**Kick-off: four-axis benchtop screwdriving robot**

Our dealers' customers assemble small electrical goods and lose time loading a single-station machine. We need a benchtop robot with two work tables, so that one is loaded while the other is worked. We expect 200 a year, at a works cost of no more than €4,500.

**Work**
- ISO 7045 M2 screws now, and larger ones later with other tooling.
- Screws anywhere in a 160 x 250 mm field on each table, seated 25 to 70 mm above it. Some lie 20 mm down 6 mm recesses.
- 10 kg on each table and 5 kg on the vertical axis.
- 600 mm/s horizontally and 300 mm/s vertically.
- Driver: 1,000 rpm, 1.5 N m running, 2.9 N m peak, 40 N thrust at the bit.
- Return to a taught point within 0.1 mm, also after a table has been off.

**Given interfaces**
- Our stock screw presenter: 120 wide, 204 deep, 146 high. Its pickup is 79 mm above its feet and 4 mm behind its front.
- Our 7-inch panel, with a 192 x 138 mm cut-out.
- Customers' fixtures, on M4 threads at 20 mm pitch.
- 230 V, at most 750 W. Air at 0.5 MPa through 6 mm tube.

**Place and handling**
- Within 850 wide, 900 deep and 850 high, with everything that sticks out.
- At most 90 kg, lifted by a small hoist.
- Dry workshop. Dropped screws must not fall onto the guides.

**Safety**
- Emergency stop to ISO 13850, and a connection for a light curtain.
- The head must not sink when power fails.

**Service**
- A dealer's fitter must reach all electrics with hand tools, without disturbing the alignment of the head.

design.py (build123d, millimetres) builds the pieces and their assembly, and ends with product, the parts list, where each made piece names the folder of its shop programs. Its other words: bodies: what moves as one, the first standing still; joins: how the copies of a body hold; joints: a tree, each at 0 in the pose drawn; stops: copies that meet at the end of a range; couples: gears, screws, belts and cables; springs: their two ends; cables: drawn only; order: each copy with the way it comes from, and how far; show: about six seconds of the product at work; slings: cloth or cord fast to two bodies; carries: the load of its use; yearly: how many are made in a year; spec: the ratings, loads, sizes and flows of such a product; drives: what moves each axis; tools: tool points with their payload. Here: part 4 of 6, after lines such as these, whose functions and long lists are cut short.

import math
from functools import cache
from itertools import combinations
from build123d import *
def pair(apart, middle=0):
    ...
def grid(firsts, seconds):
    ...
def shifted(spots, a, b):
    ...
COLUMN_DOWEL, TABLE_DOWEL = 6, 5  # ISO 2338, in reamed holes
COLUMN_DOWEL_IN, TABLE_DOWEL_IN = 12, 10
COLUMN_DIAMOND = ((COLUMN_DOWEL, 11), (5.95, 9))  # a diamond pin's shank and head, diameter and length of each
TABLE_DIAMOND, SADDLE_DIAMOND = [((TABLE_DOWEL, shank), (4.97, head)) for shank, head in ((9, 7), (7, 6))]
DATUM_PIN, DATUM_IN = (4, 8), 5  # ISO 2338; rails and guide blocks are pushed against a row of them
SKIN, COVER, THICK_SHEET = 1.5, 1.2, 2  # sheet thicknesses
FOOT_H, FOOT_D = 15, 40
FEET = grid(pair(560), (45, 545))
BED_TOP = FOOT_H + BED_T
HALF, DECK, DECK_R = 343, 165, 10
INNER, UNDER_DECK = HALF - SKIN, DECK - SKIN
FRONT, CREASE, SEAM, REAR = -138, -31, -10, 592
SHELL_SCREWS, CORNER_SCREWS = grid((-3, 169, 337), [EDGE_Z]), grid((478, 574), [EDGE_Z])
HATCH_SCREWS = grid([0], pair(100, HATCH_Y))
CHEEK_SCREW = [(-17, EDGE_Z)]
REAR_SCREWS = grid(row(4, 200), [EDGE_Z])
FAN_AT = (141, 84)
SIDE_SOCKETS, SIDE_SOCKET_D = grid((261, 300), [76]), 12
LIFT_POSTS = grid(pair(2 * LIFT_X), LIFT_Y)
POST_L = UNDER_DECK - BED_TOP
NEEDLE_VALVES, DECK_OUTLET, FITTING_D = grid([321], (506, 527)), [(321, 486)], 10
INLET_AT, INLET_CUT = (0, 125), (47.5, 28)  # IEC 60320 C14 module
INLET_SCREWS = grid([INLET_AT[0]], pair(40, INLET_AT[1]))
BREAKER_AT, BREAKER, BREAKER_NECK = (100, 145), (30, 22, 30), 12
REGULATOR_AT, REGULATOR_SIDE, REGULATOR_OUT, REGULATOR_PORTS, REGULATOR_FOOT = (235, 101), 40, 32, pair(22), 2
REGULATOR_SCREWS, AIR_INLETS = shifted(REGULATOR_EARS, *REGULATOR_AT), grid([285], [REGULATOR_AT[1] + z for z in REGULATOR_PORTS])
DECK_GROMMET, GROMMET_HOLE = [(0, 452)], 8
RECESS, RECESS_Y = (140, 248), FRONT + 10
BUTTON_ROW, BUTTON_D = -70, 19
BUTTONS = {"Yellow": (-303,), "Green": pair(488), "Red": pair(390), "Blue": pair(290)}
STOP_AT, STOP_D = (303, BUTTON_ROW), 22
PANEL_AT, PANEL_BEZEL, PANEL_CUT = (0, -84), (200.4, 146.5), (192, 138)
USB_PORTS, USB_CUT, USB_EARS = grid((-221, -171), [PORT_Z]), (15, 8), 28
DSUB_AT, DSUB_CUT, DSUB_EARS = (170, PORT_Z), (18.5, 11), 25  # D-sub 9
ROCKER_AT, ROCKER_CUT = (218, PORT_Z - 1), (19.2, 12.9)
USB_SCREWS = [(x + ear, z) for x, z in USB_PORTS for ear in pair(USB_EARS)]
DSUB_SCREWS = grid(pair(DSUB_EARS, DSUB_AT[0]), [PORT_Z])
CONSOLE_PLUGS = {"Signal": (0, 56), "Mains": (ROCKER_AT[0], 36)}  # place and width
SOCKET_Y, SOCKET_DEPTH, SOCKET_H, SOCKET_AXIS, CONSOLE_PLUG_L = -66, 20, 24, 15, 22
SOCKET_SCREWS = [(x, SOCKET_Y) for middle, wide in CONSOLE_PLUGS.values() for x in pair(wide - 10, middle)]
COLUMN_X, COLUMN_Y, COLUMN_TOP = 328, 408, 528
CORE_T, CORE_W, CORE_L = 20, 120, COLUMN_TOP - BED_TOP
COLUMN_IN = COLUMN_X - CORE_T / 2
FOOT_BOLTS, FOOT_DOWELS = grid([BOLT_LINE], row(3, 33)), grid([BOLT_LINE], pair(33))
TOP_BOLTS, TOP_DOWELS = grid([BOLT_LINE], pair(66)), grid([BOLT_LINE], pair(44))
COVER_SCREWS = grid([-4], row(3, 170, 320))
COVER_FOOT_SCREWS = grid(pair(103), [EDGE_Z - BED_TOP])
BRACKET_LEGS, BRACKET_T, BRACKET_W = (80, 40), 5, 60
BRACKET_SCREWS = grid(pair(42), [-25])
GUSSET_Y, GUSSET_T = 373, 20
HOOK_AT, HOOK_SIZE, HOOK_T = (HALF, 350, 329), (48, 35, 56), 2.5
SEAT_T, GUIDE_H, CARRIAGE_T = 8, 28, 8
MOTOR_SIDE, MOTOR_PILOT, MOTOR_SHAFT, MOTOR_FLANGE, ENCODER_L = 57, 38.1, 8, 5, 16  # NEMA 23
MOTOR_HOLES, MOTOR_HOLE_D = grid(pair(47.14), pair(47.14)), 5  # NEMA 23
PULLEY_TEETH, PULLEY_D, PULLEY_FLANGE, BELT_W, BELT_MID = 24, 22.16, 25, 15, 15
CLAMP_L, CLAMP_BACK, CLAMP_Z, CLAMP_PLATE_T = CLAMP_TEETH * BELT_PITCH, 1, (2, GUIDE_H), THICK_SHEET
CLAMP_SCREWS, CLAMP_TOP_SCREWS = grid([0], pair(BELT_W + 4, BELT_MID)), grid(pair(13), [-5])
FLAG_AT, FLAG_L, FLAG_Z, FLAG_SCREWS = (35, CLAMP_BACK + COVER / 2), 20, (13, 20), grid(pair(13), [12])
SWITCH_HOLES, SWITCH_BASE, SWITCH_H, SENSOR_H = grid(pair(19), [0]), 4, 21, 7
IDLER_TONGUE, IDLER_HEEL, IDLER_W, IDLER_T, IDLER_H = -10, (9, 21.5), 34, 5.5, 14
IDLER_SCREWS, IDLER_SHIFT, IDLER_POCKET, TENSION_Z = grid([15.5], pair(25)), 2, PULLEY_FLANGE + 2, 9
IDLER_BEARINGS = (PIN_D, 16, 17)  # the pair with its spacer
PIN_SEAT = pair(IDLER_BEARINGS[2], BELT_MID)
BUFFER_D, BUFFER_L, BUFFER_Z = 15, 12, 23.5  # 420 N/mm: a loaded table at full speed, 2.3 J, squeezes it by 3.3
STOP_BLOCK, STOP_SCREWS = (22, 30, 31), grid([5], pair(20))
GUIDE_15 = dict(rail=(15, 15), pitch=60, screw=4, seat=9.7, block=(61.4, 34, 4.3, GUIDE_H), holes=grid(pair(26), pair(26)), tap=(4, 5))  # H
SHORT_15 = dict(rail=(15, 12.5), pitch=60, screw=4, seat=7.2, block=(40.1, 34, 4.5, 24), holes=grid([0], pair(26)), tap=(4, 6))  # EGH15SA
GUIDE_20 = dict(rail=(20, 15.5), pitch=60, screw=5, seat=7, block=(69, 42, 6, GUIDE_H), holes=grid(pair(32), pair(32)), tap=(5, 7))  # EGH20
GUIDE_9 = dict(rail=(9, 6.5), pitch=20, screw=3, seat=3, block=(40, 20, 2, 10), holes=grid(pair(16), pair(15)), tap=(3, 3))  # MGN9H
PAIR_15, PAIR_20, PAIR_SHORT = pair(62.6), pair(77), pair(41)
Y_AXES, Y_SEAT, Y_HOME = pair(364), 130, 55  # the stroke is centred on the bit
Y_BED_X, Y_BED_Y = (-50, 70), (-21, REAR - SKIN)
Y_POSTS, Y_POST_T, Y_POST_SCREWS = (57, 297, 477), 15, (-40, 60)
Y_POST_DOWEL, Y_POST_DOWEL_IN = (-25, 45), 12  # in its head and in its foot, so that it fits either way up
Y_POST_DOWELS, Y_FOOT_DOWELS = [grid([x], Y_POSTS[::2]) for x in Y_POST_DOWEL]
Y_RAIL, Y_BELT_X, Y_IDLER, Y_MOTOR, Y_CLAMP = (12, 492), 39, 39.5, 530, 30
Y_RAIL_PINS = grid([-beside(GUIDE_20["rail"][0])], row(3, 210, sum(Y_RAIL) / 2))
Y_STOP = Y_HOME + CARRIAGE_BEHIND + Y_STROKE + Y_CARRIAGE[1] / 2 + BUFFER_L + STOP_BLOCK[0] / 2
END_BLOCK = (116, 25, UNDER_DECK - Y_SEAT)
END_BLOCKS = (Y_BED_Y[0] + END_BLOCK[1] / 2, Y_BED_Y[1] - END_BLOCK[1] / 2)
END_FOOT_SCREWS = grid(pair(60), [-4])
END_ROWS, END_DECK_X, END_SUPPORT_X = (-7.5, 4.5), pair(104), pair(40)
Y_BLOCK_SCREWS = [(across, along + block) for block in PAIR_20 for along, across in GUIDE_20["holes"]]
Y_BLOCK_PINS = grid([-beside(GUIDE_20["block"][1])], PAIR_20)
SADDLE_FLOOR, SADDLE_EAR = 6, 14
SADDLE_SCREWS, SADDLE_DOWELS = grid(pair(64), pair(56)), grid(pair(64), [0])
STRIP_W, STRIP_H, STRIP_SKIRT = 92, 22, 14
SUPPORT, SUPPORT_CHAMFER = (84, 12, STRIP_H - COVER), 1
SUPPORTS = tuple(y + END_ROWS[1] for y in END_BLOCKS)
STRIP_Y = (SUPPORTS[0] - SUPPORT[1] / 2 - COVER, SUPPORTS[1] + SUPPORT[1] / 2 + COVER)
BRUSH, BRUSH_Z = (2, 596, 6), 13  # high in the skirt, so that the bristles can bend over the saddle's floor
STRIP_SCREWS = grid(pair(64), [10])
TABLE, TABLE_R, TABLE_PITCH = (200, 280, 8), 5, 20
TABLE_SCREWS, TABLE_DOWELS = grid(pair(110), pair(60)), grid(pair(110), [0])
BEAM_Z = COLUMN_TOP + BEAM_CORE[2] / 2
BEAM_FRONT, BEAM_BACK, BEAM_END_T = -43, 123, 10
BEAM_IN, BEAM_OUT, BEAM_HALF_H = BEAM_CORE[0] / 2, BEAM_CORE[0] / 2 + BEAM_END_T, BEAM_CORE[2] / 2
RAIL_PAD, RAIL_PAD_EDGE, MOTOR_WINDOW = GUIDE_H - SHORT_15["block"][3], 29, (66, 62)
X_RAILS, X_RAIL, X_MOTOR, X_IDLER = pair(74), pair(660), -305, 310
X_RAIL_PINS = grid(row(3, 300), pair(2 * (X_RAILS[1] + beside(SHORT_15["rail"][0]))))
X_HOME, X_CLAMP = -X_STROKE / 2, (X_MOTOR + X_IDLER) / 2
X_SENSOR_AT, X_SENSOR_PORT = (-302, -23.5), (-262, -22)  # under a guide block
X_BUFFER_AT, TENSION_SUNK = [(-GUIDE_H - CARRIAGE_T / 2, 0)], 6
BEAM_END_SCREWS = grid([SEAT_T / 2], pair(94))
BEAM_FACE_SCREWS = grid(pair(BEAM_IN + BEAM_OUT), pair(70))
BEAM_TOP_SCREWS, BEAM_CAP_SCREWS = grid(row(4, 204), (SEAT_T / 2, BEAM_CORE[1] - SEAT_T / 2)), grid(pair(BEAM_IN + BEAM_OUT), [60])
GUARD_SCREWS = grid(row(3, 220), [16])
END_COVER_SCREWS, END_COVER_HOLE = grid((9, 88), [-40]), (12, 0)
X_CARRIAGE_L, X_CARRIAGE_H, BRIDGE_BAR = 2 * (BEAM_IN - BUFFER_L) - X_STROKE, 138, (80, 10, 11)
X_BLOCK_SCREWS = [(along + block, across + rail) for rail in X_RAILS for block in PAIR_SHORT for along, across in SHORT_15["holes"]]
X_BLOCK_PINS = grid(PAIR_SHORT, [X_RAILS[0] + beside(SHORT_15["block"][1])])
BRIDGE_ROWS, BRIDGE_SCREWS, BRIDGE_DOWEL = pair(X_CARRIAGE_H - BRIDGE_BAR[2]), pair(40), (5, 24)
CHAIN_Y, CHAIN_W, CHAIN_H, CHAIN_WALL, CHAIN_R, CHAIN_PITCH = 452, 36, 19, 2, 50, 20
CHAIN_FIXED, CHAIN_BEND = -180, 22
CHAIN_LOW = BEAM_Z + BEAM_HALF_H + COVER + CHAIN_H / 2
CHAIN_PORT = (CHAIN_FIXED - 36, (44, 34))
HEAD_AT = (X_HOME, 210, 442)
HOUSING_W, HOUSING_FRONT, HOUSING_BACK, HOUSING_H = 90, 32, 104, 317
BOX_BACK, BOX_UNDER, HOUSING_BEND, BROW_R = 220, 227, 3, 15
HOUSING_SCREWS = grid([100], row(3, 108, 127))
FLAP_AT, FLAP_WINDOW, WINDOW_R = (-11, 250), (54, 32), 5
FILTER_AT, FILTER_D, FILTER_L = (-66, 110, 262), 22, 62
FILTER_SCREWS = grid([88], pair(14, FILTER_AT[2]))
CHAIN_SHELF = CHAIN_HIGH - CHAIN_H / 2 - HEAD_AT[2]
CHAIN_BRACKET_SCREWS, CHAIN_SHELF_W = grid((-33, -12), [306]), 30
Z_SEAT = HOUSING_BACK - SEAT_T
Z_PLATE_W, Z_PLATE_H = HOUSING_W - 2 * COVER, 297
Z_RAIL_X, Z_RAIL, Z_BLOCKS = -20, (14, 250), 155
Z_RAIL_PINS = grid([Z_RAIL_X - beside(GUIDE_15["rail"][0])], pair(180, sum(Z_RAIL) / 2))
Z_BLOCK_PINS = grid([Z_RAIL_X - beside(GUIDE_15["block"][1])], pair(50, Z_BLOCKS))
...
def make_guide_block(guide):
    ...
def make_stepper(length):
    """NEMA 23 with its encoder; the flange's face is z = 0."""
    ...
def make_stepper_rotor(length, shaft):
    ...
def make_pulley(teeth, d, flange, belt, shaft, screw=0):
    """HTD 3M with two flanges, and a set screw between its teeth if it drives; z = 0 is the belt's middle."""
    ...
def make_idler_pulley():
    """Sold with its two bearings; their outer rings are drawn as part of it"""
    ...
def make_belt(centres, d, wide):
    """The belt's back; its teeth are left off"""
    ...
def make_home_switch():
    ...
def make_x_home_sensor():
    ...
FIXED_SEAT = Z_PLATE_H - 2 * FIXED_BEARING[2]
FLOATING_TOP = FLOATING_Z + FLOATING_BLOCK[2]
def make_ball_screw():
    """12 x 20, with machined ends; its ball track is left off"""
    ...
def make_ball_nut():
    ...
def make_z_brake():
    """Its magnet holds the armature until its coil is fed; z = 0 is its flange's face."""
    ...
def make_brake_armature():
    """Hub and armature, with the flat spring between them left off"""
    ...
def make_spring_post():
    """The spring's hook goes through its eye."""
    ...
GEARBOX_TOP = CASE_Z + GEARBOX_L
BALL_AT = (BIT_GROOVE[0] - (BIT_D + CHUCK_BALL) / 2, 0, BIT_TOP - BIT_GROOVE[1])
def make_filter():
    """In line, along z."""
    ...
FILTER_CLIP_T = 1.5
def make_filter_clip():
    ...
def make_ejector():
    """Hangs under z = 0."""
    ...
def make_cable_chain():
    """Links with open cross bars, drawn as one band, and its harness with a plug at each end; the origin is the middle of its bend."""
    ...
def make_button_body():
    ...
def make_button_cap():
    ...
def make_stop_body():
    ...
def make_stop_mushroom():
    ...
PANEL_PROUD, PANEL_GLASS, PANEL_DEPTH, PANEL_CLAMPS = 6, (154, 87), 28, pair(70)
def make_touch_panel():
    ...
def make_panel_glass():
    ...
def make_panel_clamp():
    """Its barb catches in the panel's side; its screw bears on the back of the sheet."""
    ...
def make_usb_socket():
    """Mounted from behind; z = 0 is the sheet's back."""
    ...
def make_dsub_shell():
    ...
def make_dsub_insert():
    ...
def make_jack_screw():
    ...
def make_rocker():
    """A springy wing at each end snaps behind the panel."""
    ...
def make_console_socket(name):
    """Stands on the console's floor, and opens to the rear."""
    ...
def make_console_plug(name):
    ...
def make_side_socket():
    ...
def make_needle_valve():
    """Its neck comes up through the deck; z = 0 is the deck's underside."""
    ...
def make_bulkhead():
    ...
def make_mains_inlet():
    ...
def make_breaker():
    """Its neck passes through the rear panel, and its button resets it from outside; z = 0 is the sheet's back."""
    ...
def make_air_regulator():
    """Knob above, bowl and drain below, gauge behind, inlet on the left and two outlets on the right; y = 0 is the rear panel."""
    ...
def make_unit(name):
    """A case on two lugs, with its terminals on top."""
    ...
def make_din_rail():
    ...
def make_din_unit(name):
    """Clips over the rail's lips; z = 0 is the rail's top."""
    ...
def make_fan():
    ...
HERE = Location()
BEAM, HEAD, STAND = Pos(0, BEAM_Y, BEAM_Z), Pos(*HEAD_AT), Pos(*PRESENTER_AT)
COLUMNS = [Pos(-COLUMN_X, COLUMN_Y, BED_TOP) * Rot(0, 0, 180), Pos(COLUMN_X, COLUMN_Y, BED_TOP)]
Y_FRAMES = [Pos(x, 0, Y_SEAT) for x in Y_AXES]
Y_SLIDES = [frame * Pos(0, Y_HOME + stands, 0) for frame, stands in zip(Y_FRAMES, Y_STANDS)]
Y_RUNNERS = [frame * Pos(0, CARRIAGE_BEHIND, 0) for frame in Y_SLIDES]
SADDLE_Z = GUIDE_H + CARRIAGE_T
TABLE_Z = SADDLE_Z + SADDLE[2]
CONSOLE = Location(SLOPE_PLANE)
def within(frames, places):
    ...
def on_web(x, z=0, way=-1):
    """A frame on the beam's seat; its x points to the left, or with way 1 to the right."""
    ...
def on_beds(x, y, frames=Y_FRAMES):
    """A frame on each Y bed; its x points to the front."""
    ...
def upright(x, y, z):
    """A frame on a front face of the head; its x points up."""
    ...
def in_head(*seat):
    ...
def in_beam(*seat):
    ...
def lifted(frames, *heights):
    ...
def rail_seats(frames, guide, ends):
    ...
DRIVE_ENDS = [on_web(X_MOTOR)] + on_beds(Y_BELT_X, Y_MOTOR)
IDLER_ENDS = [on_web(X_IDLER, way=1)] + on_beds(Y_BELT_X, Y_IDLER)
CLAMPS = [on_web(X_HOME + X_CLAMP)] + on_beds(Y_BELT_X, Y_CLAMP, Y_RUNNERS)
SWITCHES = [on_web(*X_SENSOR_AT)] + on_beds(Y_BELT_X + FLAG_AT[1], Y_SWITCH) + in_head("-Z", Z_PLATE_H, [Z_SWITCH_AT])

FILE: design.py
STOPS = on_beds(0, Y_STOP) + [upright(Z_RAIL_X, Z_SEAT, Z_STOP) * Rot(0, 0, 180)]

X_RAIL_FRAMES, Y_RAIL_FRAMES = lifted([on_web(sum(X_RAIL) / 2, z) for z in X_RAILS], RAIL_PAD), on_beds(0, sum(Y_RAIL) / 2)
Z_RAIL_FRAME, FLOAT_RAIL_FRAME = upright(Z_RAIL_X, Z_SEAT, sum(Z_RAIL) / 2), upright(0, SLIDE_FRONT, sum(FLOAT_RAIL) / 2)
X_SLIDE = on_web(X_HOME, way=1) * Pos(0, 0, GUIDE_H)
END_FRAMES = within(Y_FRAMES, [Pos(0, y, 0) for y in END_BLOCKS])
SUPPORT_FRAMES = [Pos(x, y, DECK) for x, y in grid(Y_AXES, SUPPORTS)]
STRIPS = [Pos(x, 0, DECK) for x in Y_AXES]
BRACKETS = within(COLUMNS, [Pos(-CORE_T / 2, 0, POST_L)])
GUSSETS = [Pos(-COLUMN_IN, GUSSET_Y, COLUMN_TOP), Pos(COLUMN_IN, GUSSET_Y, COLUMN_TOP) * Rot(0, 0, 180)]
Z_MOTOR = HEAD * Pos(*Z_MOTOR_AT, Z_PLATE_H) * Rot(0, 0, -90)
Z_MOTOR_PULLEY = Z_MOTOR * Pos(0, 0, Z_BELT_MID - Z_PLATE_H)
SCREW_AXIS = HEAD * Pos(*SCREW_AT, 0) * Rot(0, 0, -90)
NOZZLE = HEAD * Pos(0, 0, NOZZLE_FOOT[0]) * Rot(0, 0, NOZZLE_PORT_TURN)
GEARBOX, SERVO = HEAD * Pos(0, 0, CASE_Z), HEAD * Pos(0, 0, GEARBOX_TOP)
PANEL = CONSOLE * Pos(*PANEL_AT)
BUTTON_FRAMES = {colour: [CONSOLE * Pos(x, BUTTON_ROW) for x in xs] for colour, xs in BUTTONS.items()}
ALL_BUTTONS = [frame for frames in BUTTON_FRAMES.values() for frame in frames]
FAN_FRAME = Pos(FAN_X, FAN_AT[0], BED_TOP)
BOARD_Z = BED_TOP + BOARD_LIFT
BULKHEADS = seats("+Z", DECK, DECK_OUTLET) + seats("+Y", REAR, AIR_INLETS)
BRIDGES = [Pos(HEAD_AT[0], HEAD_AT[1] + HOUSING_BACK + BRIDGE_BAR[1] / 2, BEAM_Z + z) for z in BRIDGE_ROWS]
BRAKE = HEAD * Pos(*SCREW_AT, BRAKE_TOP)

BINS = [STAND * Pos(x, BIN_Y, -SHELF_T) for x in pair(PRESENTER[0] + BIN[0])]
BED_EARTH_SEATS = seats("+Z", BED_TOP, BED_EARTHS.values())
SHEET_EARTH_SEATS = seats("-Y", REAR - SKIN, [PANEL_EARTH_AT]) + seats("-Z", UNDER_DECK, [SHELL_EARTH_AT]) + seats("+Z", FOOT_H + SKIN, [CONSOLE_EARTH_AT])
BEHIND = Pos(0, 0, -SKIN) * Rot(180, 0, 0)

PLACES = {
    "Bed plate": [HERE],
    "Foot": [Pos(x, y, 0) for x, y in FEET],
    "Shell": [HERE],
    "Left rear corner": [HERE],
    "Right rear corner": [HERE],
    "Board hatch": [HERE],
    "Hatch nut": seats("-Z", UNDER_DECK, HATCH_SCREWS),
    "Rear panel": [HERE],
    "Lifting post": seats("+Z", BED_TOP, LIFT_POSTS),
    "Stand post": seats("+Z", BED_TOP, STAND_POSTS),
    "Console face": [HERE],
    "Left cheek": [HERE],
    "Right cheek": [HERE],
    "Console floor": [HERE],
    "Left port panel": [HERE],
    "Right port panel": [HERE],
    "Touch panel": [PANEL],
    "Panel glass": [PANEL],
    "Panel clamp": within([PANEL, PANEL * Rot(0, 0, 180)], [Pos(PANEL_CUT[0] / 2 - 0.5, y) for y in PANEL_CLAMPS]),
    "Button": ALL_BUTTONS,
    **{f"{colour} cap": frames for colour, frames in BUTTON_FRAMES.items()},
    "Button nut": within(ALL_BUTTONS, [BEHIND]),
    "Stop button": [CONSOLE * Pos(*STOP_AT)],
    "Stop mushroom": [CONSOLE * Pos(*STOP_AT)],
    "Stop button nut": [CONSOLE * Pos(*STOP_AT) * BEHIND],
    "USB socket": seats("-Y", RECESS_Y + SKIN, USB_PORTS),
    "D-sub socket": seats("-Y", RECESS_Y + SKIN, [DSUB_AT]),
    "D-sub insert": seats("-Y", RECESS_Y + SKIN, [DSUB_AT]),
    "Jack screw": seats("-Y", RECESS_Y, DSUB_SCREWS),
    "Power switch": seats("-Y", RECESS_Y, [ROCKER_AT]),
    **{f"{name} {half}": [Pos(x, SOCKET_Y, FOOT_H + SKIN)] for name, (x, _) in CONSOLE_PLUGS.items() for half in ("socket", "plug")},
    "Side socket": seats("-X", -HALF, SIDE_SOCKETS),
    "Side socket nut": seats("+X", -INNER, SIDE_SOCKETS),
    "Needle valve": seats("+Z", UNDER_DECK, NEEDLE_VALVES),
    "Air bulkhead": BULKHEADS,
    "Fitting nut": seats("+Z", DECK, NEEDLE_VALVES) + within(BULKHEADS, [BEHIND]),
    "Grommet": seats("+Z", DECK, DECK_GROMMET),
    "Mains inlet": seats("+Y", REAR, [INLET_AT]),
    "Inlet nut": seats("-Y", REAR - SKIN, INLET_SCREWS),
    "Breaker": seats("+Y", REAR - SKIN, [BREAKER_AT]),
    "Breaker nut": seats("+Y", REAR, [BREAKER_AT]),
    "Air regulator": [Pos(REGULATOR_AT[0], REAR, REGULATOR_AT[1])],
    "Regulator nut": seats("-Y", REAR - SKIN, REGULATOR_SCREWS),
    **{name: seats("+Z", BED_TOP, spots) for name, (spots, _, _) in UNITS.items()},
    "DIN rail": [Pos(*DIN_AT, BED_TOP)],
    **{name: [Pos(x, DIN_AT[1], BED_TOP + DIN_RAIL[2])] for name, (x, _) in DIN_UNITS.items()},
    "Interface board": [Pos(*BOARD_AT, BOARD_Z)],
    "Board spacer": seats("+Z", BED_TOP, shifted(BOARD_HOLES, *BOARD_AT)),
    "Earth washer": BED_EARTH_SEATS + SHEET_EARTH_SEATS,
    "Earth lug": lifted(BED_EARTH_SEATS + SHEET_EARTH_SEATS, 0.5),
    "Earth nut": lifted(SHEET_EARTH_SEATS, 1.5),
    "Fan bracket": [FAN_FRAME],
    "Fan": seats("+X", FAN_X, [FAN_AT]),
    "Column core": COLUMNS,
    "Column cover": COLUMNS,
    "Column dowel": within(COLUMNS, seats("+Z", -9, FOOT_DOWELS[:1]) + seats("+Z", CORE_L - COLUMN_DOWEL_IN, TOP_DOWELS[:1])),
    "Column diamond pin": within(COLUMNS, seats("-Z", COLUMN_DOWEL_IN, FOOT_DOWELS[1:]) + seats("+Z", CORE_L - COLUMN_DOWEL_IN, TOP_DOWELS[1:])),
    "Deck bracket": within(BRACKETS, [Rot(0, 180, 0)]),
    "Gusset": GUSSETS,
    "Pendant hook": [Pos(*HOOK_AT)],
    "Stepper motor": lifted(DRIVE_ENDS, -SEAT_T),
    "Stepper rotor": lifted(DRIVE_ENDS, -SEAT_T),
    "Drive pulley": lifted(DRIVE_ENDS, BELT_MID),
    "X belt": lifted([on_web(X_MOTOR, way=1)], BELT_MID),
    "Y belt": lifted(DRIVE_ENDS[1:], BELT_MID),
    "Idler block": IDLER_ENDS,
    "Idler pin": IDLER_ENDS,
    "Idler inner ring": lifted(IDLER_ENDS, PIN_SEAT[0]),
    "Idler pulley": lifted(IDLER_ENDS, BELT_MID),
    "Idler clip": lifted(IDLER_ENDS, PIN_SEAT[1]),
    "Belt clamp": CLAMPS,
    "Clamp plate": CLAMPS,
    "Home flag": CLAMPS[1:],
    "X home sensor": SWITCHES[:1],
    "Beam grommet": in_beam("-Y", 0, [X_SENSOR_PORT]),
    "Home switch": SWITCHES[1:],
    "Stop block": STOPS,
    "Far buffer": in_beam("-X", BEAM_IN, X_BUFFER_AT) + within(STOPS, seats("+X", STOP_BLOCK[0] / 2, [(0, BUFFER_Z)])),
    "Home buffer": in_beam("+X", -BEAM_IN, X_BUFFER_AT) + within(END_FRAMES[::2], seats("+Y", END_BLOCK[1] / 2, [(0, BUFFER_Z)])),
    "Y bed": Y_FRAMES,
    "Y post": within(Y_FRAMES, [Pos(0, y, BED_TOP - Y_SEAT) for y in Y_POSTS]),
    "Post dowel": within(Y_FRAMES, seats("+Z", -SEAT_T - Y_POST_DOWEL_IN, Y_POST_DOWELS) + seats("-Z", BED_TOP + Y_POST_DOWEL_IN - Y_SEAT, Y_FOOT_DOWELS)),
    "Y end block": END_FRAMES,
    "Y rail": Y_RAIL_FRAMES,
    "Y rail pin": within(Y_FRAMES, seats("+Z", -DATUM_IN, Y_RAIL_PINS)),
    "Y block": within(on_beds(0, 0, Y_RUNNERS), [Pos(x, 0, 0) for x in PAIR_20]),
    "Y carriage": lifted(Y_RUNNERS, GUIDE_H),
    "Y block pin": within(Y_RUNNERS, seats("-Z", GUIDE_H + DATUM_IN, Y_BLOCK_PINS)),
    "Saddle dowel": within(Y_SLIDES, seats("+Z", GUIDE_H + 1, SADDLE_DOWELS[:1])),
    "Saddle diamond pin": within(Y_SLIDES, [Pos(*SADDLE_DOWELS[1], GUIDE_H) * Rot(0, 0, 90)]),
    "Saddle": lifted(Y_SLIDES, SADDLE_Z),
    "Table dowel": within(Y_SLIDES, seats("+Z", TABLE_Z - TABLE_DOWEL_IN, TABLE_DOWELS[:1])),
    "Table diamond pin": within(Y_SLIDES, [Pos(*TABLE_DOWELS[1], TABLE_Z - TABLE_DOWEL_IN) * Rot(0, 0, 90)]),
    "Table": [Y_SLIDES[0] * Pos(0, 0, TABLE_Z) * Rot(0, 0, 180), Y_SLIDES[1] * Pos(0, 0, TABLE_Z)],
    "Strip support": SUPPORT_FRAMES,
    "Cover strip": STRIPS,
    "Strip brush": within(STRIPS, [Pos(x, sum(STRIP_Y) / 2, BRUSH_Z) for x in pair(STRIP_W - 2 * COVER - BRUSH[0])]),
    "Beam core": [BEAM],
    "Left beam end": [BEAM * Pos(-BEAM_IN - BEAM_END_T / 2, 0, 0)],
    "Right beam end": [BEAM * Pos(BEAM_IN + BEAM_END_T / 2, 0, 0)],
    "Beam front cover": [BEAM],
    "Beam rear cover": [BEAM],
    "Belt guard": [BEAM],
    "Beam end cover": [BEAM * Pos(x, 0, 0) for x in pair(2 * BEAM_OUT + COVER)],
    "X rail": X_RAIL_FRAMES,
    "X rail pin": in_beam("-Y", DATUM_IN - RAIL_PAD, X_RAIL_PINS),
    "X block": lifted([on_web(X_HOME + x, z) for z, x in grid(X_RAILS, PAIR_SHORT)], RAIL_PAD),
    "X carriage": [X_SLIDE],
    "X block pin": within([X_SLIDE], seats("-Z", DATUM_IN, X_BLOCK_PINS)),
    "Bridge bar": BRIDGES,
    "Bridge dowel": within(BRIDGES, seats("-Y", BRIDGE_DOWEL[1] / 2)),
    "Cable chain": [Pos(CHAIN_BEND, CHAIN_Y, CHAIN_LOW + CHAIN_R)],
    "Chain nut": seats("-Z", BEAM_Z + BEAM_HALF_H, CHAIN_FIXED_SPOTS) + in_head("-Z", CHAIN_SHELF - THICK_SHEET, CHAIN_MOVING_SPOTS),
    "Chain bracket": [HEAD],
    "Beam edge strip": seats("+Z", BEAM_Z + BEAM_SKIN, [(CHAIN_PORT[0], CHAIN_Y)]),
    "Head edge strip": in_head("+Y", BOX_BACK, [FLAP_AT]),
    "Z back plate": [HEAD],
    "Z motor plate": [HEAD],
    "Z rail": [Z_RAIL_FRAME],
    "Z rail pin": in_head("-Y", Z_SEAT + DATUM_IN, Z_RAIL_PINS),
    "Z block": [upright(Z_RAIL_X, Z_SEAT, Z_BLOCKS + z) for z in PAIR_15],
    "Z motor": [Z_MOTOR],
    "Z rotor": [Z_MOTOR],
    "Z motor pulley": [Z_MOTOR_PULLEY],
    "Z screw pulley": lifted([SCREW_AXIS], Z_BELT_MID),
    "Z belt": [HEAD * Pos(*SCREW_AT, Z_BELT_MID) * Rot(0, 0, Z_BELT_TURN)],
    "Fixed bearing block": [HEAD * Pos(*SCREW_AT, Z_PLATE_H - FIXED_NIP)],
    "Fixed inner ring": lifted([SCREW_AXIS], FIXED_SEAT, FIXED_SEAT + FIXED_BEARING[2]),
    "Fixed outer ring": lifted([SCREW_AXIS], FIXED_SEAT, FIXED_SEAT + FIXED_BEARING[2]),
    "Lock nut": lifted([SCREW_AXIS], Z_PLATE_H),
    "Z brake": [BRAKE],
    "Brake armature": lifted([SCREW_AXIS], BRAKE_SEAT),
    "Floating bearing block": [HEAD * Pos(*SCREW_AT, FLOATING_Z)],
    "Floating inner ring": lifted([SCREW_AXIS], FLOATING_TOP - FLOATING_BEARING[2]),
    "Floating outer ring": lifted([SCREW_AXIS], FLOATING_TOP - FLOATING_BEARING[2]),
    "Ball screw": [SCREW_AXIS],
    "Ball nut": [HEAD * Pos(*SCREW_AT, NUT_Z)],
    "Nut bracket": [HEAD],
    "Z slide": [HEAD],
    "Z block pin": in_head("+Y", SLIDE_BACK - DATUM_IN, Z_BLOCK_PINS),
    "Z flag": [HEAD],
    "Depth bracket": [HEAD],
    "Depth nut": in_head("-Z", 0, [DEPTH_SCREW_AT]),
    "Spring post": in_head("-Z", Z_PLATE_H, [BALANCE_AT]) + in_head("-Y", SLIDE_FRONT, BALANCE_LOW_POST),
    "Balance spring": [HEAD * Pos(*BALANCE_AT, BALANCE_Z[0])],
    "Ejector": [HEAD * Pos(*EJECTOR_AT, Z_PLATE_H)],
    "Z housing": [HEAD],
    "Z housing side": [HEAD],
    "Z housing top": [HEAD],
    "Housing nut": in_head("+X", COVER - HOUSING_W / 2, FILTER_SCREWS) + in_head("-Y", BOX_BACK - COVER, CHAIN_BRACKET_SCREWS),
    "Filter clip": [HEAD],
    "Air filter": in_head("+Y", FILTER_AT[1], [FILTER_AT[::2]]),
    "Float rail": [FLOAT_RAIL_FRAME],
    "Float block": [upright(0, SLIDE_FRONT, z) for z in (DRIVER_BLOCK, NOZZLE_BLOCK)],
    "Float stop": [HEAD],
    "Rest nut": in_head("-Z", FLOAT_STOP[2][0], [REST_SCREW_AT]),
    "Spring block": [HEAD],
    "Driver spring": [HEAD * Pos(0, DRIVER_SPRING_Y, FORK_Z[1])],
    "Nozzle spring": [HEAD * Pos(0, NOZZLE_SPRING_Y, FORK_CROTCH - NOZZLE_SPRING_L)],
    "Driver fork": [HEAD],
    "Spring pin": in_head("-Z", FORK_CROTCH + SPRING_PIN_IN, [(0, NOZZLE_SPRING_Y)]),
    "Nozzle bracket": [HEAD],
    "Nozzle gland": lifted([HEAD], NOZZLE_FOOT[1]),
    "Nozzle": [NOZZLE],
    "Nozzle seal": lifted([NOZZLE], 0.75 - GLAND_CORE_END - SEAL_SEAT[1]),
    "Hose fitting": within([NOZZLE], seats("+X", PORT_FACE, [(0, -NOZZLE_PORT)])),
    "Driver foot": [HEAD],
    "Driver flange": [HEAD],
    "Driver case": [GEARBOX],
    "Driver cap": lifted([HEAD], CAP_Z),
    "Driver socket": lifted([HEAD], CAP_Z + DRIVER_CAP_T),
    "Driver plug": lifted([HEAD], CAP_Z + DRIVER_CAP_T),
    "Spindle": [HEAD],
    "Spindle inner ring": lifted([HEAD], SPINDLE_BEARING_Z, SPINDLE_BEARING_Z + SPINDLE_BEARING[2]),
    "Spindle outer ring": lifted([HEAD], SPINDLE_BEARING_Z, SPINDLE_BEARING_Z + SPINDLE_BEARING[2]),
    "Spindle clip": lifted([HEAD], SPINDLE_BEARING_TOP),
    "Bit chuck": [HEAD],
    "Chuck sleeve": [HEAD],
    "Chuck ball": [HEAD * Pos(*BALL_AT)],
    "Bit": lifted([HEAD], BIT_TOP),
    "Gearbox": [GEARBOX],
    "Gearbox output": [GEARBOX],
    "Gearbox input": [GEARBOX],
    "Servo motor": [SERVO],
    "Servo rotor": [SERVO],
    "Stand side": [STAND * Pos(STAND_X[0], sum(STAND_Y), 0) * Rot(0, 0, 180), STAND * Pos(STAND_X[1], 0, 0)],
    "Shelf": [STAND],
    "Front stop": [STAND],
    "Front stop nut": within([STAND], seats("-Z", -SHELF_T, FRONT_STOP_SPOTS)),
    "Reject bin": BINS,
    "Presenter": [STAND],
    "Presenter side": [STAND * Pos(x, 0, 0) for x in pair(PRESENTER[0] - PRESENTER_SIDE_T)],
    "Presenter lid": [STAND],
    "Presenter keypad": [STAND],
    "Presenter display": [STAND],
    "Presenter front plate": [STAND],
    "Presenter rail": [STAND],
    "Presenter sensor": [STAND * Pos(x, 8, PRESENTER_STEP[1]) for x in pair(42)],
    "Presenter disc": [STAND * Pos(0, DISC_Y, PRESENTER_STEP[1])],
}

# Set screws, the ball screw's lock nut and all screws on moving bodies take medium-strength thread locker
SCREWS = {
    "Column foot screw": ("ISO10642 M8x30", seats("-Z", FOOT_H, on_columns(FOOT_BOLTS))),
    "Lifting post screw": ("ISO10642 M8x30", seats("-Z", FOOT_H, LIFT_POSTS)),
    "Stand post screw": ("ISO10642 M5x25", seats("-Z", FOOT_H, STAND_POSTS)),
    "Y foot screw": ("ISO10642 M6x25", seats("-Z", FOOT_H, on_y_axes(grid(Y_POST_SCREWS, Y_POSTS)))),
    "Unit screw": ("ISO4762 M4x10", seats("+Z", BED_TOP + UNIT_FOOT, BED_M4)),
    "DIN rail screw": ("ISO7380 M4x8", seats("+Z", BED_TOP + 1, DIN_SPOTS)),
    "Earth screw": ("ISO7045 M4x10", lifted(BED_EARTH_SEATS, 1.5) + within(SHEET_EARTH_SEATS, [BEHIND])),
    "Board screw": ("ISO7045 M3x16", seats("+Z", BOARD_Z + BOARD[2], shifted(BOARD_HOLES, *BOARD_AT))),
    "Fan screw": ("ISO7380 M4x10", seats("+X", FAN_X + SKIN, shifted(FAN_HOLES, *FAN_AT))),
    "Fan bracket screw": ("ISO7380 M4x8", seats("+Z", BED_TOP + SKIN, FAN_FOOT_SPOTS)),
    "Deck bracket screw": ("ISO4762 M5x16", within(BRACKETS, seats("-X", -BRACKET_T, BRACKET_SCREWS))),
    "Shell screw": ("ISO7045 M4x8", seats("-X", -HALF, SHELL_SCREWS) + seats("+X", HALF, SHELL_SCREWS)),
    "Corner screw": ("ISO7045 M4x8", seats("-X", -HALF, CORNER_SCREWS) + seats("+X", HALF, CORNER_SCREWS)),
    "Hatch screw": ("ISO7380 M3x6", seats("+Z", DECK + COVER, HATCH_SCREWS)),
    "Deck screw": ("ISO7380 M3x6", seats("+Z", DECK, DECK_SCREWS)),
    "Cheek screw": ("ISO7045 M4x8", seats("-X", -HALF, CHEEK_SCREW) + seats("+X", HALF, CHEEK_SCREW)),
    "Console screw": ("ISO7380 M3x6", seats("+Z", DECK, CONSOLE_SCREWS)),
    "USB screw": ("ISO7045 M3x6", seats("-Y", RECESS_Y, USB_SCREWS)),
    "Socket screw": ("ISO7380 M3x6", seats("-Z", FOOT_H, SOCKET_SCREWS)),
    "Regulator screw": ("ISO4762 M4x8", seats("+Y", REAR + REGULATOR_FOOT, REGULATOR_SCREWS)),
    "Rear panel screw": ("ISO7045 M4x8", seats("+Y", REAR, REAR_SCREWS + REAR_UPPER_SCREWS)),
    "Inlet screw": ("ISO7045 M3x8", seats("+Y", REAR + 2, INLET_SCREWS)),
    "Column cover screw": ("ISO7045 M4x8", within(COLUMNS, seats("-Y", -CORE_W / 2 - SKIN, COVER_SCREWS) + seats("+Y", CORE_W / 2 + SKIN, COVER_SCREWS) + seats("+X", HALF - COLUMN_X, COVER_FOOT_SCREWS))),
    "Column top screw": ("ISO4762 M8x25", within(COLUMNS, seats("+Z", CORE_L + SEAT_T, TOP_BOLTS))),
    "Gusset beam screw": ("ISO4762 M6x16", within(GUSSETS, GUSSET_UP)),
    "Gusset column screw": ("ISO4762 M6x20", within(GUSSETS, GUSSET_OUT)),
    "Motor screw": ("ISO4762 M4x12", within(DRIVE_ENDS, seats("-Z", -SEAT_T - MOTOR_FLANGE, MOTOR_HOLES))),
    "Pulley screw": ("ISO4026 M4x6", within(DRIVE_ENDS, seats("+Y", MOTOR_SHAFT / 2 + 5.5, [(0, BELT_MID)]))),
    "Idler screw": ("ISO4762 M4x20", within(IDLER_ENDS, seats("+Z", IDLER_H, IDLER_SCREWS))),
    "X tension bolt": ("ISO4762 M5x12", in_beam("+X", BEAM_OUT - TENSION_SUNK, [(-TENSION_Z, 0)])),
    "Y tension bolt": ("ISO4762 M5x45", within(Y_FRAMES, seats("-Y", Y_BED_Y[0], [(Y_BELT_X, TENSION_Z)]))),
    "Clamp plate screw": ("ISO7380 M3x8", within(CLAMPS, seats("-Y", CLAMP_PLATE_FACE, CLAMP_SCREWS))),
    "Flag screw": ("ISO7380 M3x6", within(CLAMPS[1:], seats("+Y", CLAMP_BACK + COVER, FLAG_SCREWS))),
    "Clamp screw": ("ISO4762 M4x12", within(CLAMPS, seats("+Z", GUIDE_H + CARRIAGE_T - HEAD_SUNK, CLAMP_TOP_SCREWS))),
    "Switch screw": ("ISO4762 M3x8", within(SWITCHES, seats("+Z", SWITCH_BASE, SWITCH_HOLES))),
    "Stop screw": ("ISO4762 M4x30", within(STOPS, seats("+Z", STOP_BLOCK[2] - STOP_SUNK, STOP_SCREWS))),
    "Y post screw": ("ISO4762 M6x20", within(Y_FRAMES, seats("+Z", 0, grid(Y_POST_SCREWS, Y_POSTS)))),
    "End block screw": ("ISO4762 M5x16", within(END_FRAMES, seats("-Z", -SEAT_T, END_FOOT_SCREWS))),
    "Y rail screw": ("ISO4762 M5x14", rail_seats(Y_RAIL_FRAMES, GUIDE_20, Y_RAIL)),
    "Y carriage screw": ("ISO4762 M5x8", within(Y_RUNNERS, seats("+Z", SADDLE_Z - BLOCK_SCREW_SUNK, Y_BLOCK_SCREWS))),
    "Saddle screw": ("ISO4762 M5x14", within(Y_SLIDES, seats("+Z", SADDLE_Z + SADDLE_FLOOR, SADDLE_SCREWS))),
    "Table screw": ("ISO4762 M5x12", within(Y_SLIDES, seats("+Z", TABLE_Z + TABLE[2] - TABLE_SUNK, TABLE_SCREWS))),
    "Support screw": ("ISO4762 M4x25", within(SUPPORT_FRAMES, seats("+Z", SUPPORT[2] - HEAD_SUNK, grid(END_SUPPORT_X, [0])))),
    "Strip end screw": ("ISO7045 M4x8", within(STRIPS, seats("-Y", STRIP_Y[0], STRIP_SCREWS) + seats("+Y", STRIP_Y[1], STRIP_SCREWS))),
    "Strip top screw": ("ISO7045 M3x6", within(STRIPS, seats("+Z", STRIP_H, grid([0], SUPPORTS)))),
    "X rail screw": ("ISO4762 M4x16", rail_seats(X_RAIL_FRAMES, SHORT_15, X_RAIL)),
    "X carriage screw": ("ISO4762 M4x12", within([X_SLIDE], seats("+Z", CARRIAGE_T, X_BLOCK_SCREWS))),
    "Bridge screw": ("ISO4762 M5x25", within([X_SLIDE], seats("-Z", 0, X_BRIDGE_SPOTS))),
    "Beam end screw": ("ISO10642 M4x20", in_beam("-X", -BEAM_OUT, BEAM_END_SCREWS) + in_beam("+X", BEAM_OUT, BEAM_END_SCREWS)),
    "Front cover screw": ("ISO7045 M4x8", in_beam("-Y", BEAM_FRONT, BEAM_FACE_SCREWS)),
    "Rear cover screw": ("ISO7045 M4x8", in_beam("+Y", BEAM_BACK, BEAM_FACE_SCREWS)),
    "Top cover screw": ("ISO7380 M3x6", in_beam("+Z", BEAM_SKIN, BEAM_TOP_SCREWS + BEAM_CAP_SCREWS)),
    "Guard screw": ("ISO7380 M3x6", in_beam("-Z", -BEAM_SKIN, GUARD_SCREWS)),

    "End cover screw": ("ISO7045 M4x8", in_beam("-X", -BEAM_OUT - COVER, END_COVER_SCREWS) + in_beam("+X", BEAM_OUT + COVER, END_COVER_SCREWS)),
    "Chain screw": ("ISO7380 M3x6", seats("+Z", BEAM_Z + BEAM_SKIN + CHAIN_WALL, CHAIN_FIXED_SPOTS) + in_head("+Z", CHAIN_SHELF + CHAIN_WALL, CHAIN_MOVING_SPOTS)),
    "Chain bracket screw": ("ISO7380 M3x6", in_head("+Y", BOX_BACK + THICK_SHEET, CHAIN_BRACKET_SCREWS)),
    "Z rail screw": ("ISO4762 M4x16", rail_seats([Z_RAIL_FRAME], GUIDE_15, Z_RAIL)),
    "Motor plate screw": ("ISO10642 M4x12", in_head("+Z", MOTOR_PLATE_TOP, MOTOR_PLATE_SCREWS)),
    "Fixed block screw": ("ISO10642 M4x12", in_head("+Z", MOTOR_PLATE_TOP, shifted(FIXED_SCREWS, *SCREW_AT))),
    "Brake screw": ("ISO4762 M3x8", within([BRAKE], seats("-Z", -BRAKE_FLANGE, FIXED_SCREWS))),
    "Brake hub screw": ("ISO4026 M4x4", within([SCREW_AXIS], seats("+Y", BRAKE_BORE / 2 + 3.5, [(0, BRAKE_SEAT + BRAKE_SCREW_Z)]))),
    "Floating block screw": ("ISO10642 M4x16", in_head("+Y", HOUSING_BACK, FLOATING_SPOTS)),
    "Depth bracket screw": ("ISO10642 M4x16", in_head("+Y", HOUSING_BACK, DEPTH_BRACKET_SCREWS)),
    "Depth screw": (f"ISO4762 M6x{DEPTH_SCREW_L}", in_head("-Z", DEPTH_SCREW_HEAD, [DEPTH_SCREW_AT])),
    "Z motor screw": ("ISO4762 M4x10", within([Z_MOTOR], seats("-Z", -MOTOR_FLANGE, MOTOR_HOLES))),
    "Z pulley screw": ("ISO4026 M4x4", within([Z_MOTOR_PULLEY], seats("+Y", MOTOR_SHAFT / 2 + 3.5)) + within([SCREW_AXIS], seats("+Y", 6.5, [(0, Z_BELT_MID)]))),
    "Ejector screw": ("ISO4762 M3x10", in_head("+Z", MOTOR_PLATE_TOP, EJECTOR_SPOTS)),
    "Nut screw": ("ISO4762 M4x16", in_head("+Z", NUT_Z + NUT_FLANGE, shifted(NUT_SCREWS, *SCREW_AT))),
    "Nut bracket screw": ("ISO4762 M5x16", in_head("-Y", SLIDE_FRONT - NUT_TAB_T, NUT_TAB_SCREWS)),
    "Z slide screw": ("ISO4762 M4x10", in_head("-Y", SLIDE_FRONT + HEAD_SUNK, Z_BLOCK_SCREWS)),
    "Z flag screw": ("ISO7380 M3x6", in_head("-Y", SLIDE_FRONT - COVER, Z_FLAG_SCREWS)),
    "Housing screw": ("ISO7045 M4x8", in_head("-X", -HOUSING_W / 2, HOUSING_SCREWS) + in_head("+X", HOUSING_W / 2, HOUSING_SCREWS)),
    "Filter screw": ("ISO7380 M3x6", in_head("-X", -HOUSING_W / 2 - FILTER_CLIP_T, FILTER_SCREWS)),
    "Float rail screw": ("ISO4762 M3x10", rail_seats([FLOAT_RAIL_FRAME], GUIDE_9, FLOAT_RAIL)),
    "Float stop screw": ("ISO4762 M4x16", in_head("-Z", FLOAT_STOP[2][0], FLOAT_STOP_SCREWS)),
    "Rest screw": (f"ISO4762 M4x{REST_SCREW_L}", in_head("-Z", FORK_Z[0] - REST_SCREW_L, [REST_SCREW_AT])),
    "Spring block screw": ("ISO4762 M4x25", in_head("-Y", SLIDE_FRONT - SPRING_BLOCK[1] + HEAD_SUNK, SPRING_BLOCK_SPOTS)),
    "Guide bolt": (f"ISO4762 M5x{GUIDE_BOLT_L}", in_head("+Z", SPRING_BLOCK_Z + SPRING_BLOCK[2], [(0, DRIVER_SPRING_Y)])),
    "Fork screw": ("ISO4762 M3x8", in_head("-Y", FORK_FRONT + FORK_SUNK, on_float_block(DRIVER_BLOCK))),
    "Nozzle bracket screw": ("ISO4762 M3x16", in_head("-Y", NOZZLE_LEG[0] + PAD_SUNK, on_float_block(NOZZLE_BLOCK))),
    "Pinch screw": ("ISO4762 M3x20", in_head("+X", NOZZLE_BRACKET_W / 2 - PINCH_SUNK, [PINCH_AT])),
    "Driver foot screw": ("ISO4762 M4x16", in_head("+Y", FLOAT_FACE, FORK_SCREWS)),
    "Case screw": ("ISO4762 M3x40", in_head("-Z", DRIVER_FOOT[0] + FOOT_SUNK, CASE_PORTS)),
    "Cap screw": ("ISO4762 M3x12", in_head("+Z", CAP_Z + DRIVER_CAP_T - CAP_SUNK, CASE_PORTS)),
    "Gearbox screw": ("ISO4762 M4x12", in_head("-Z", DRIVER_FOOT[1] + FLANGE_SUNK, GEARBOX_SCREWS)),
    "Servo screw": ("ISO4762 M4x12", within([SERVO], seats("+Z", MOTOR_FLANGE, SERVO_SCREWS))),
    "Spindle screw": ("ISO4026 M4x4", in_head("+Y", GEARBOX_SHAFT[0] / 2 + 3.5, [(0, SPINDLE_SCREW_Z)])),
    "Chuck screw": ("ISO4026 M4x5", in_head("+X", CHUCK_SHANK[0] / 2 + 4.5, [(0, CHUCK_SCREW_Z)])),
    "Stand screw": ("ISO4762 M5x25", seats("+Z", DECK + STAND_FOOT_H, STAND_POSTS)),
    "Shelf screw": ("ISO4762 M4x16", within(PLACES["Stand side"], seats("+X", STAND_T / 2 - HEAD_SUNK, SHELF_SIDE_SCREWS))),
    "Front stop screw": ("ISO4762 M4x30", within([STAND], seats("+Z", FRONT_STOP[2] - HEAD_SUNK, FRONT_STOP_SPOTS))),
    "Presenter screw": ("ISO4762 M4x16", within([STAND], seats("-Z", -SHELF_T, PRESENTER_FEET))),
    "Bin screw": ("ISO7380 M3x25", within([STAND], seats("-X", -PRESENTER[0] / 2 - BIN[0], SHELF_BIN_SCREWS) + seats("+X", PRESENTER[0] / 2 + BIN[0], SHELF_BIN_SCREWS))),
}
PLACES.update({name: places for name, (_, places) in SCREWS.items()})
STEPPER_L, Z_STEPPER_L, STEPPER_SHAFT_L, Z_SHAFT_L = 76, 54, 30, 17


def placed(name, piece=None):
    """The copies of a piece; a screw is made from its standard."""
    piece = piece or make_screw(SCREWS[name][0])
    return [place * piece for place in PLACES[name]]


if __name__ == "__main__":
    assembly = Compound(children=[
        *placed("Bed plate", make_bed_plate()),  # Bed plate
        *placed("Foot", make_foot()),  # Foot
        *placed("Shell", make_shell()),  # Shell
        *placed("Left rear corner", make_left_rear_corner()),  # Left rear corner
        *placed("Right rear corner", make_right_rear_corner()),  # Right rear corner
        *placed("Board hatch", make_board_hatch()),  # Board hatch
        *placed("Hatch nut", make_clinch_nut()),  # Hatch nut
        *placed("Rear panel", make_rear_panel()),  # Rear panel
        *placed("Lifting post", make_lifting_post()),  # Lifting post
        *placed("Stand post", make_stand_post()),  # Stand post
        *placed("Console face", make_console_face()),  # Console face
        *placed("Left cheek", make_left_cheek()),  # Left cheek
        *placed("Right cheek", make_right_cheek()),  # Right cheek
        *placed("Console floor", make_console_floor()),  # Console floor
        *placed("Left port panel", make_left_port_panel()),  # Left port panel
        *placed("Right port panel", make_right_port_panel()),  # Right port panel
        *placed("Touch panel", make_touch_panel()),  # Touch panel
        *placed("Panel glass", make_panel_glass()),  # Panel glass
        *placed("Panel clamp", make_panel_clamp()),  # Panel clamp
        *placed("Button", make_button_body()),  # Button
        *placed("Yellow cap", make_button_cap()),  # Yellow cap
        *placed("Green cap", make_button_cap()),  # Green cap
        *placed("Red cap", make_button_cap()),  # Red cap
        *placed("Blue cap", make_button_cap()),  # Blue cap
        *placed("Button nut", make_nut(BUTTON_D, 22, 3)),  # Button nut
        *placed("Stop button", make_stop_body()),  # Stop button
        *placed("Stop mushroom", make_stop_mushroom()),  # Stop mushroom
        *placed("Stop button nut", make_nut(STOP_D, 27, 6)),  # Stop button nut
        *placed("USB socket", make_usb_socket()),  # USB socket
        *placed("D-sub socket", make_dsub_shell()),  # D-sub socket
        *placed("D-sub insert", make_dsub_insert()),  # D-sub insert
        *placed("Jack screw", make_jack_screw()),  # Jack screw
        *placed("Power switch", make_rocker()),  # Power switch
        *placed("Signal socket", make_console_socket("Signal")),  # Signal socket
        *placed("Signal plug", make_console_plug("Signal")),  # Signal plug
        *placed("Mains socket", make_console_socket("Mains")),  # Mains socket
        *placed("Mains plug", make_console_plug("Mains")),  # Mains plug
        *placed("Side socket", make_side_socket()),  # Side socket
        *placed("Side socket nut", make_nut(SIDE_SOCKET_D, 15, 3)),  # Side socket nut
        *placed("Needle valve", make_needle_valve()),  # Needle valve
        *placed("Air bulkhead", make_bulkhead()),  # Air bulkhead
        *placed("Fitting nut", make_nut(FITTING_D, 13, 4)),  # Fitting nut
        *placed("Grommet", make_grommet(SKIN)),  # Grommet
        *placed("Beam grommet", make_grommet(SEAT_T)),  # Beam grommet
        *placed("Mains inlet", make_mains_inlet()),  # Mains inlet
        *placed("Inlet nut", make_nut(3, 5.5, 2.4)),  # Inlet nut
        *placed("Breaker", make_breaker()),  # Breaker
        *placed("Breaker nut", make_nut(BREAKER_NECK, 15, 3)),  # Breaker nut
        *placed("Motor supply", make_unit("Motor supply")),  # Motor supply
        *placed("Fuse block", make_unit("Fuse block")),  # Fuse block
        *placed("Stepper drive", make_unit("Stepper drive")),  # Stepper drive
        *placed("Servo drive", make_unit("Servo drive")),  # Servo drive
        *placed("Solenoid valve", make_unit("Solenoid valve")),  # Solenoid valve
        *placed("Air regulator", make_air_regulator()),  # Air regulator
        *placed("Regulator nut", make_nut(4, 7, 3.2)),  # Regulator nut
        *placed("DIN rail", make_din_rail()),  # DIN rail
        *placed("Contactor", make_din_unit("Contactor")),  # Contactor
        *placed("Logic supply", make_din_unit("Logic supply")),  # Logic supply
        *placed("Safety relay", make_din_unit("Safety relay")),  # Safety relay
        *placed("PLC", make_din_unit("PLC")),  # PLC
        *placed("Interface board", make_interface_board()),  # Interface board
        *placed("Board spacer", make_ring(3.2, 6, BOARD_LIFT)),  # Board spacer
        *placed("Earth washer", make_ring(4.3, 8, 0.5)),  # Earth washer
        *placed("Earth lug", make_ring(4.3, 10, 1)),  # Earth lug
        *placed("Earth nut", make_nut(4, 7, 3.2)),  # Earth nut
        *placed("Fan bracket", make_fan_bracket()),  # Fan bracket
        *placed("Fan", make_fan()),  # Fan
        *placed("Column core", make_column_core()),  # Column core
        *placed("Column cover", make_column_cover()),  # Column cover
        *placed("Column dowel", make_dowel(COLUMN_DOWEL, 20)),  # Column dowel
        *placed("Column diamond pin", make_diamond_pin(*COLUMN_DIAMOND)),  # Column diamond pin
        *placed("Deck bracket", make_deck_bracket()),  # Deck bracket
        *placed("Gusset", make_gusset()),  # Gusset
        *placed("Pendant hook", make_pendant_hook()),  # Pendant hook
        *placed("Stepper motor", make_stepper(STEPPER_L)),  # Stepper motor
        *placed("Stepper rotor", make_stepper_rotor(STEPPER_L, STEPPER_SHAFT_L)),  # Stepper rotor
        *placed("Drive pulley", make_pulley(PULLEY_TEETH, PULLEY_D, PULLEY_FLANGE, BELT_W, MOTOR_SHAFT, 4)),  # Drive pulley
        *placed("X belt", make_belt(X_IDLER - X_MOTOR, PULLEY_D, BELT_W)),  # X belt
        *placed("Y belt", make_belt(Y_MOTOR - Y_IDLER, PULLEY_D, BELT_W)),  # Y belt
        *placed("Idler block", make_idler_block()),  # Idler block
        *placed("Idler pin", make_idler_pin()),  # Idler pin
        *placed("Idler inner ring", make_inner_ring(IDLER_BEARINGS)),  # Idler inner ring
        *placed("Idler pulley", make_idler_pulley()),  # Idler pulley
        *placed("Idler clip", make_e_clip()),  # Idler clip
        *placed("Belt clamp", make_belt_clamp()),  # Belt clamp
        *placed("Clamp plate", make_clamp_plate()),  # Clamp plate
        *placed("Home flag", make_home_flag()),  # Home flag
        *placed("X home sensor", make_x_home_sensor()),  # X home sensor
        *placed("Home switch", make_home_switch()),  # Home switch
        *placed("Stop block", make_stop_block()),  # Stop block
        *placed("Far buffer", make_buffer()),  # Far buffer
        *placed("Home buffer", make_buffer()),  # Home buffer
        *placed("Y bed", make_y_bed()),  # Y bed
        *placed("Y post", make_y_post()),  # Y post
        *placed("Post dowel", make_dowel(COLUMN_DOWEL, 20)),  # Post dowel
        *placed("Y end block", make_y_end_block()),  # Y end block
        *placed("Y rail", make_rail(GUIDE_20, Y_RAIL)),  # Y rail
        *placed("Y rail pin", make_dowel(*DATUM_PIN)),  # Y rail pin
        *placed("Y block", make_guide_block(GUIDE_20)),  # Y block
        *placed("Y carriage", make_y_carriage()),  # Y carriage
        *placed("Y block pin", make_dowel(*DATUM_PIN)),  # Y block pin
        *placed("Saddle dowel", make_dowel(TABLE_DOWEL, 12)),  # Saddle dowel
        *placed("Saddle diamond pin", make_diamond_pin(*SADDLE_DIAMOND)),  # Saddle diamond pin
        *placed("Saddle", make_saddle()),  # Saddle
        *placed("Table dowel", make_dowel(TABLE_DOWEL, 16)),  # Table dowel
        *placed("Table diamond pin", make_diamond_pin(*TABLE_DIAMOND)),  # Table diamond pin
        *placed("Table", make_table()),  # Table
        *placed("Strip support", make_strip_support()),  # Strip support
        *placed("Cover strip", make_cover_strip()),  # Cover strip
        *placed("Strip brush", make_strip_brush()),  # Strip brush
        *placed("Beam core", make_beam_core()),  # Beam core
        *placed("Left beam end", make_left_beam_end()),  # Left beam end
        *placed("Right beam end", make_right_beam_end()),  # Right beam end
        *placed("Beam front cover", make_beam_front_cover()),  # Beam front cover
        *placed("Beam rear cover", make_beam_rear_cover()),  # Beam rear cover
        *placed("Belt guard", make_belt_guard()),  # Belt guard
        *placed("Beam end cover", make_beam_end_cover()),  # Beam end cover
        *placed("X rail", make_rail(SHORT_15, X_RAIL)),  # X rail
        *placed("X rail pin", make_dowel(*DATUM_PIN)),  # X rail pin
        *placed("X block", make_guide_block(SHORT_15)),  # X block
        *placed("X carriage", make_x_carriage()),  # X carriage
        *placed("X block pin", make_dowel(*DATUM_PIN)),  # X block pin
        *placed("Bridge bar", make_bridge_bar()),  # Bridge bar
        *placed("Bridge dowel", make_dowel(*BRIDGE_DOWEL)),  # Bridge dowel
        *placed("Cable chain", make_cable_chain()),  # Cable chain
        *placed("Chain nut", make_clinch_nut()),  # Chain nut
        *placed("Chain bracket", make_chain_bracket()),  # Chain bracket
        *placed("Beam edge strip", make_edge_strip(CHAIN_PORT[1], WINDOW_R)),  # Beam edge strip
        *placed("Head edge strip", make_edge_strip(FLAP_WINDOW, WINDOW_R)),  # Head edge strip
        *placed("Z back plate", make_z_back_plate()),  # Z back plate
        *placed("Z motor plate", make_z_motor_plate()),  # Z motor plate
        *placed("Z rail", make_rail(GUIDE_15, Z_RAIL)),  # Z rail
        *placed("Z rail pin", make_dowel(*DATUM_PIN)),  # Z rail pin
        *placed("Z block", make_guide_block(GUIDE_15)),  # Z block
        *placed("Z motor", make_stepper(Z_STEPPER_L)),  # Z motor
        *placed("Z rotor", make_stepper_rotor(Z_STEPPER_L, Z_SHAFT_L)),  # Z rotor
        *placed("Z motor pulley", make_pulley(Z_PULLEY_TEETH, Z_PULLEY_D, Z_PULLEY_FLANGE, Z_BELT_W, MOTOR_SHAFT, 4)),  # Z motor pulley
        *placed("Z screw pulley", make_pulley(Z_PULLEY_TEETH, Z_PULLEY_D, Z_PULLEY_FLANGE, Z_BELT_W, 6, 4)),  # Z screw pulley
        *placed("Z belt", make_belt(Z_BELT_CENTRES, Z_PULLEY_D, Z_BELT_W)),  # Z belt
        *placed("Fixed bearing block", make_fixed_bearing_block()),  # Fixed bearing block
        *placed("Fixed inner ring", make_inner_ring(FIXED_BEARING)),  # Fixed inner ring
        *placed("Fixed outer ring", make_outer_ring(FIXED_BEARING)),  # Fixed outer ring
        *placed("Lock nut", make_nut(8, 13, 4)),  # Lock nut
        *placed("Z brake", make_z_brake()),  # Z brake
        *placed("Brake armature", make_brake_armature()),  # Brake armature
        *placed("Floating bearing block", make_floating_bearing_block()),  # Floating bearing block
        *placed("Floating inner ring", make_inner_ring(FLOATING_BEARING)),  # Floating inner ring
        *placed("Floating outer ring", make_outer_ring(FLOATING_BEARING)),  # Floating outer ring
        *placed("Ball screw", make_ball_screw()),  # Ball screw
        *placed("Ball nut", make_ball_nut()),  # Ball nut
        *placed("Nut bracket", make_nut_bracket()),  # Nut bracket
        *placed("Z slide", make_z_slide()),  # Z slide
        *placed("Z block pin", make_dowel(*DATUM_PIN)),  # Z block pin
        *placed("Z flag", make_z_flag()),  # Z flag
        *placed("Depth bracket", make_depth_bracket()),  # Depth bracket
        *placed("Depth nut", make_nut(6, 10, 3.2)),  # Depth nut
        *placed("Spring post", make_spring_post()),  # Spring post
        *placed("Balance spring", make_balance_spring()),  # Balance spring
        *placed("Ejector", make_ejector()),  # Ejector
        *placed("Z housing", make_z_housing()),  # Z housing
        *placed("Z housing side", make_z_housing_side()),  # Z housing side
        *placed("Z housing top", make_z_housing_top()),  # Z housing top
        *placed("Housing nut", make_clinch_nut()),  # Housing nut
        *placed("Filter clip", make_filter_clip()),  # Filter clip
        *placed("Air filter", make_filter()),  # Air filter
        *placed("Float rail", make_rail(GUIDE_9, FLOAT_RAIL)),  # Float rail
        *placed("Float block", make_guide_block(GUIDE_9)),  # Float block
        *placed("Float stop", make_float_stop()),  # Float stop
        *placed("Rest nut", make_nut(4, 7, 2.2)),  # Rest nut
        *placed("Spring block", make_spring_block()),  # Spring block
        *placed("Driver spring", make_driver_spring()),  # Driver spring
        *placed("Nozzle spring", make_nozzle_spring()),  # Nozzle spring
        *placed("Driver fork", make_driver_fork()),  # Driver fork
        *placed("Spring pin", make_dowel(*SPRING_PIN)),  # Spring pin
        *placed("Nozzle bracket", make_nozzle_bracket()),  # Nozzle bracket
        *placed("Nozzle gland", make_nozzle_gland()),  # Nozzle gland
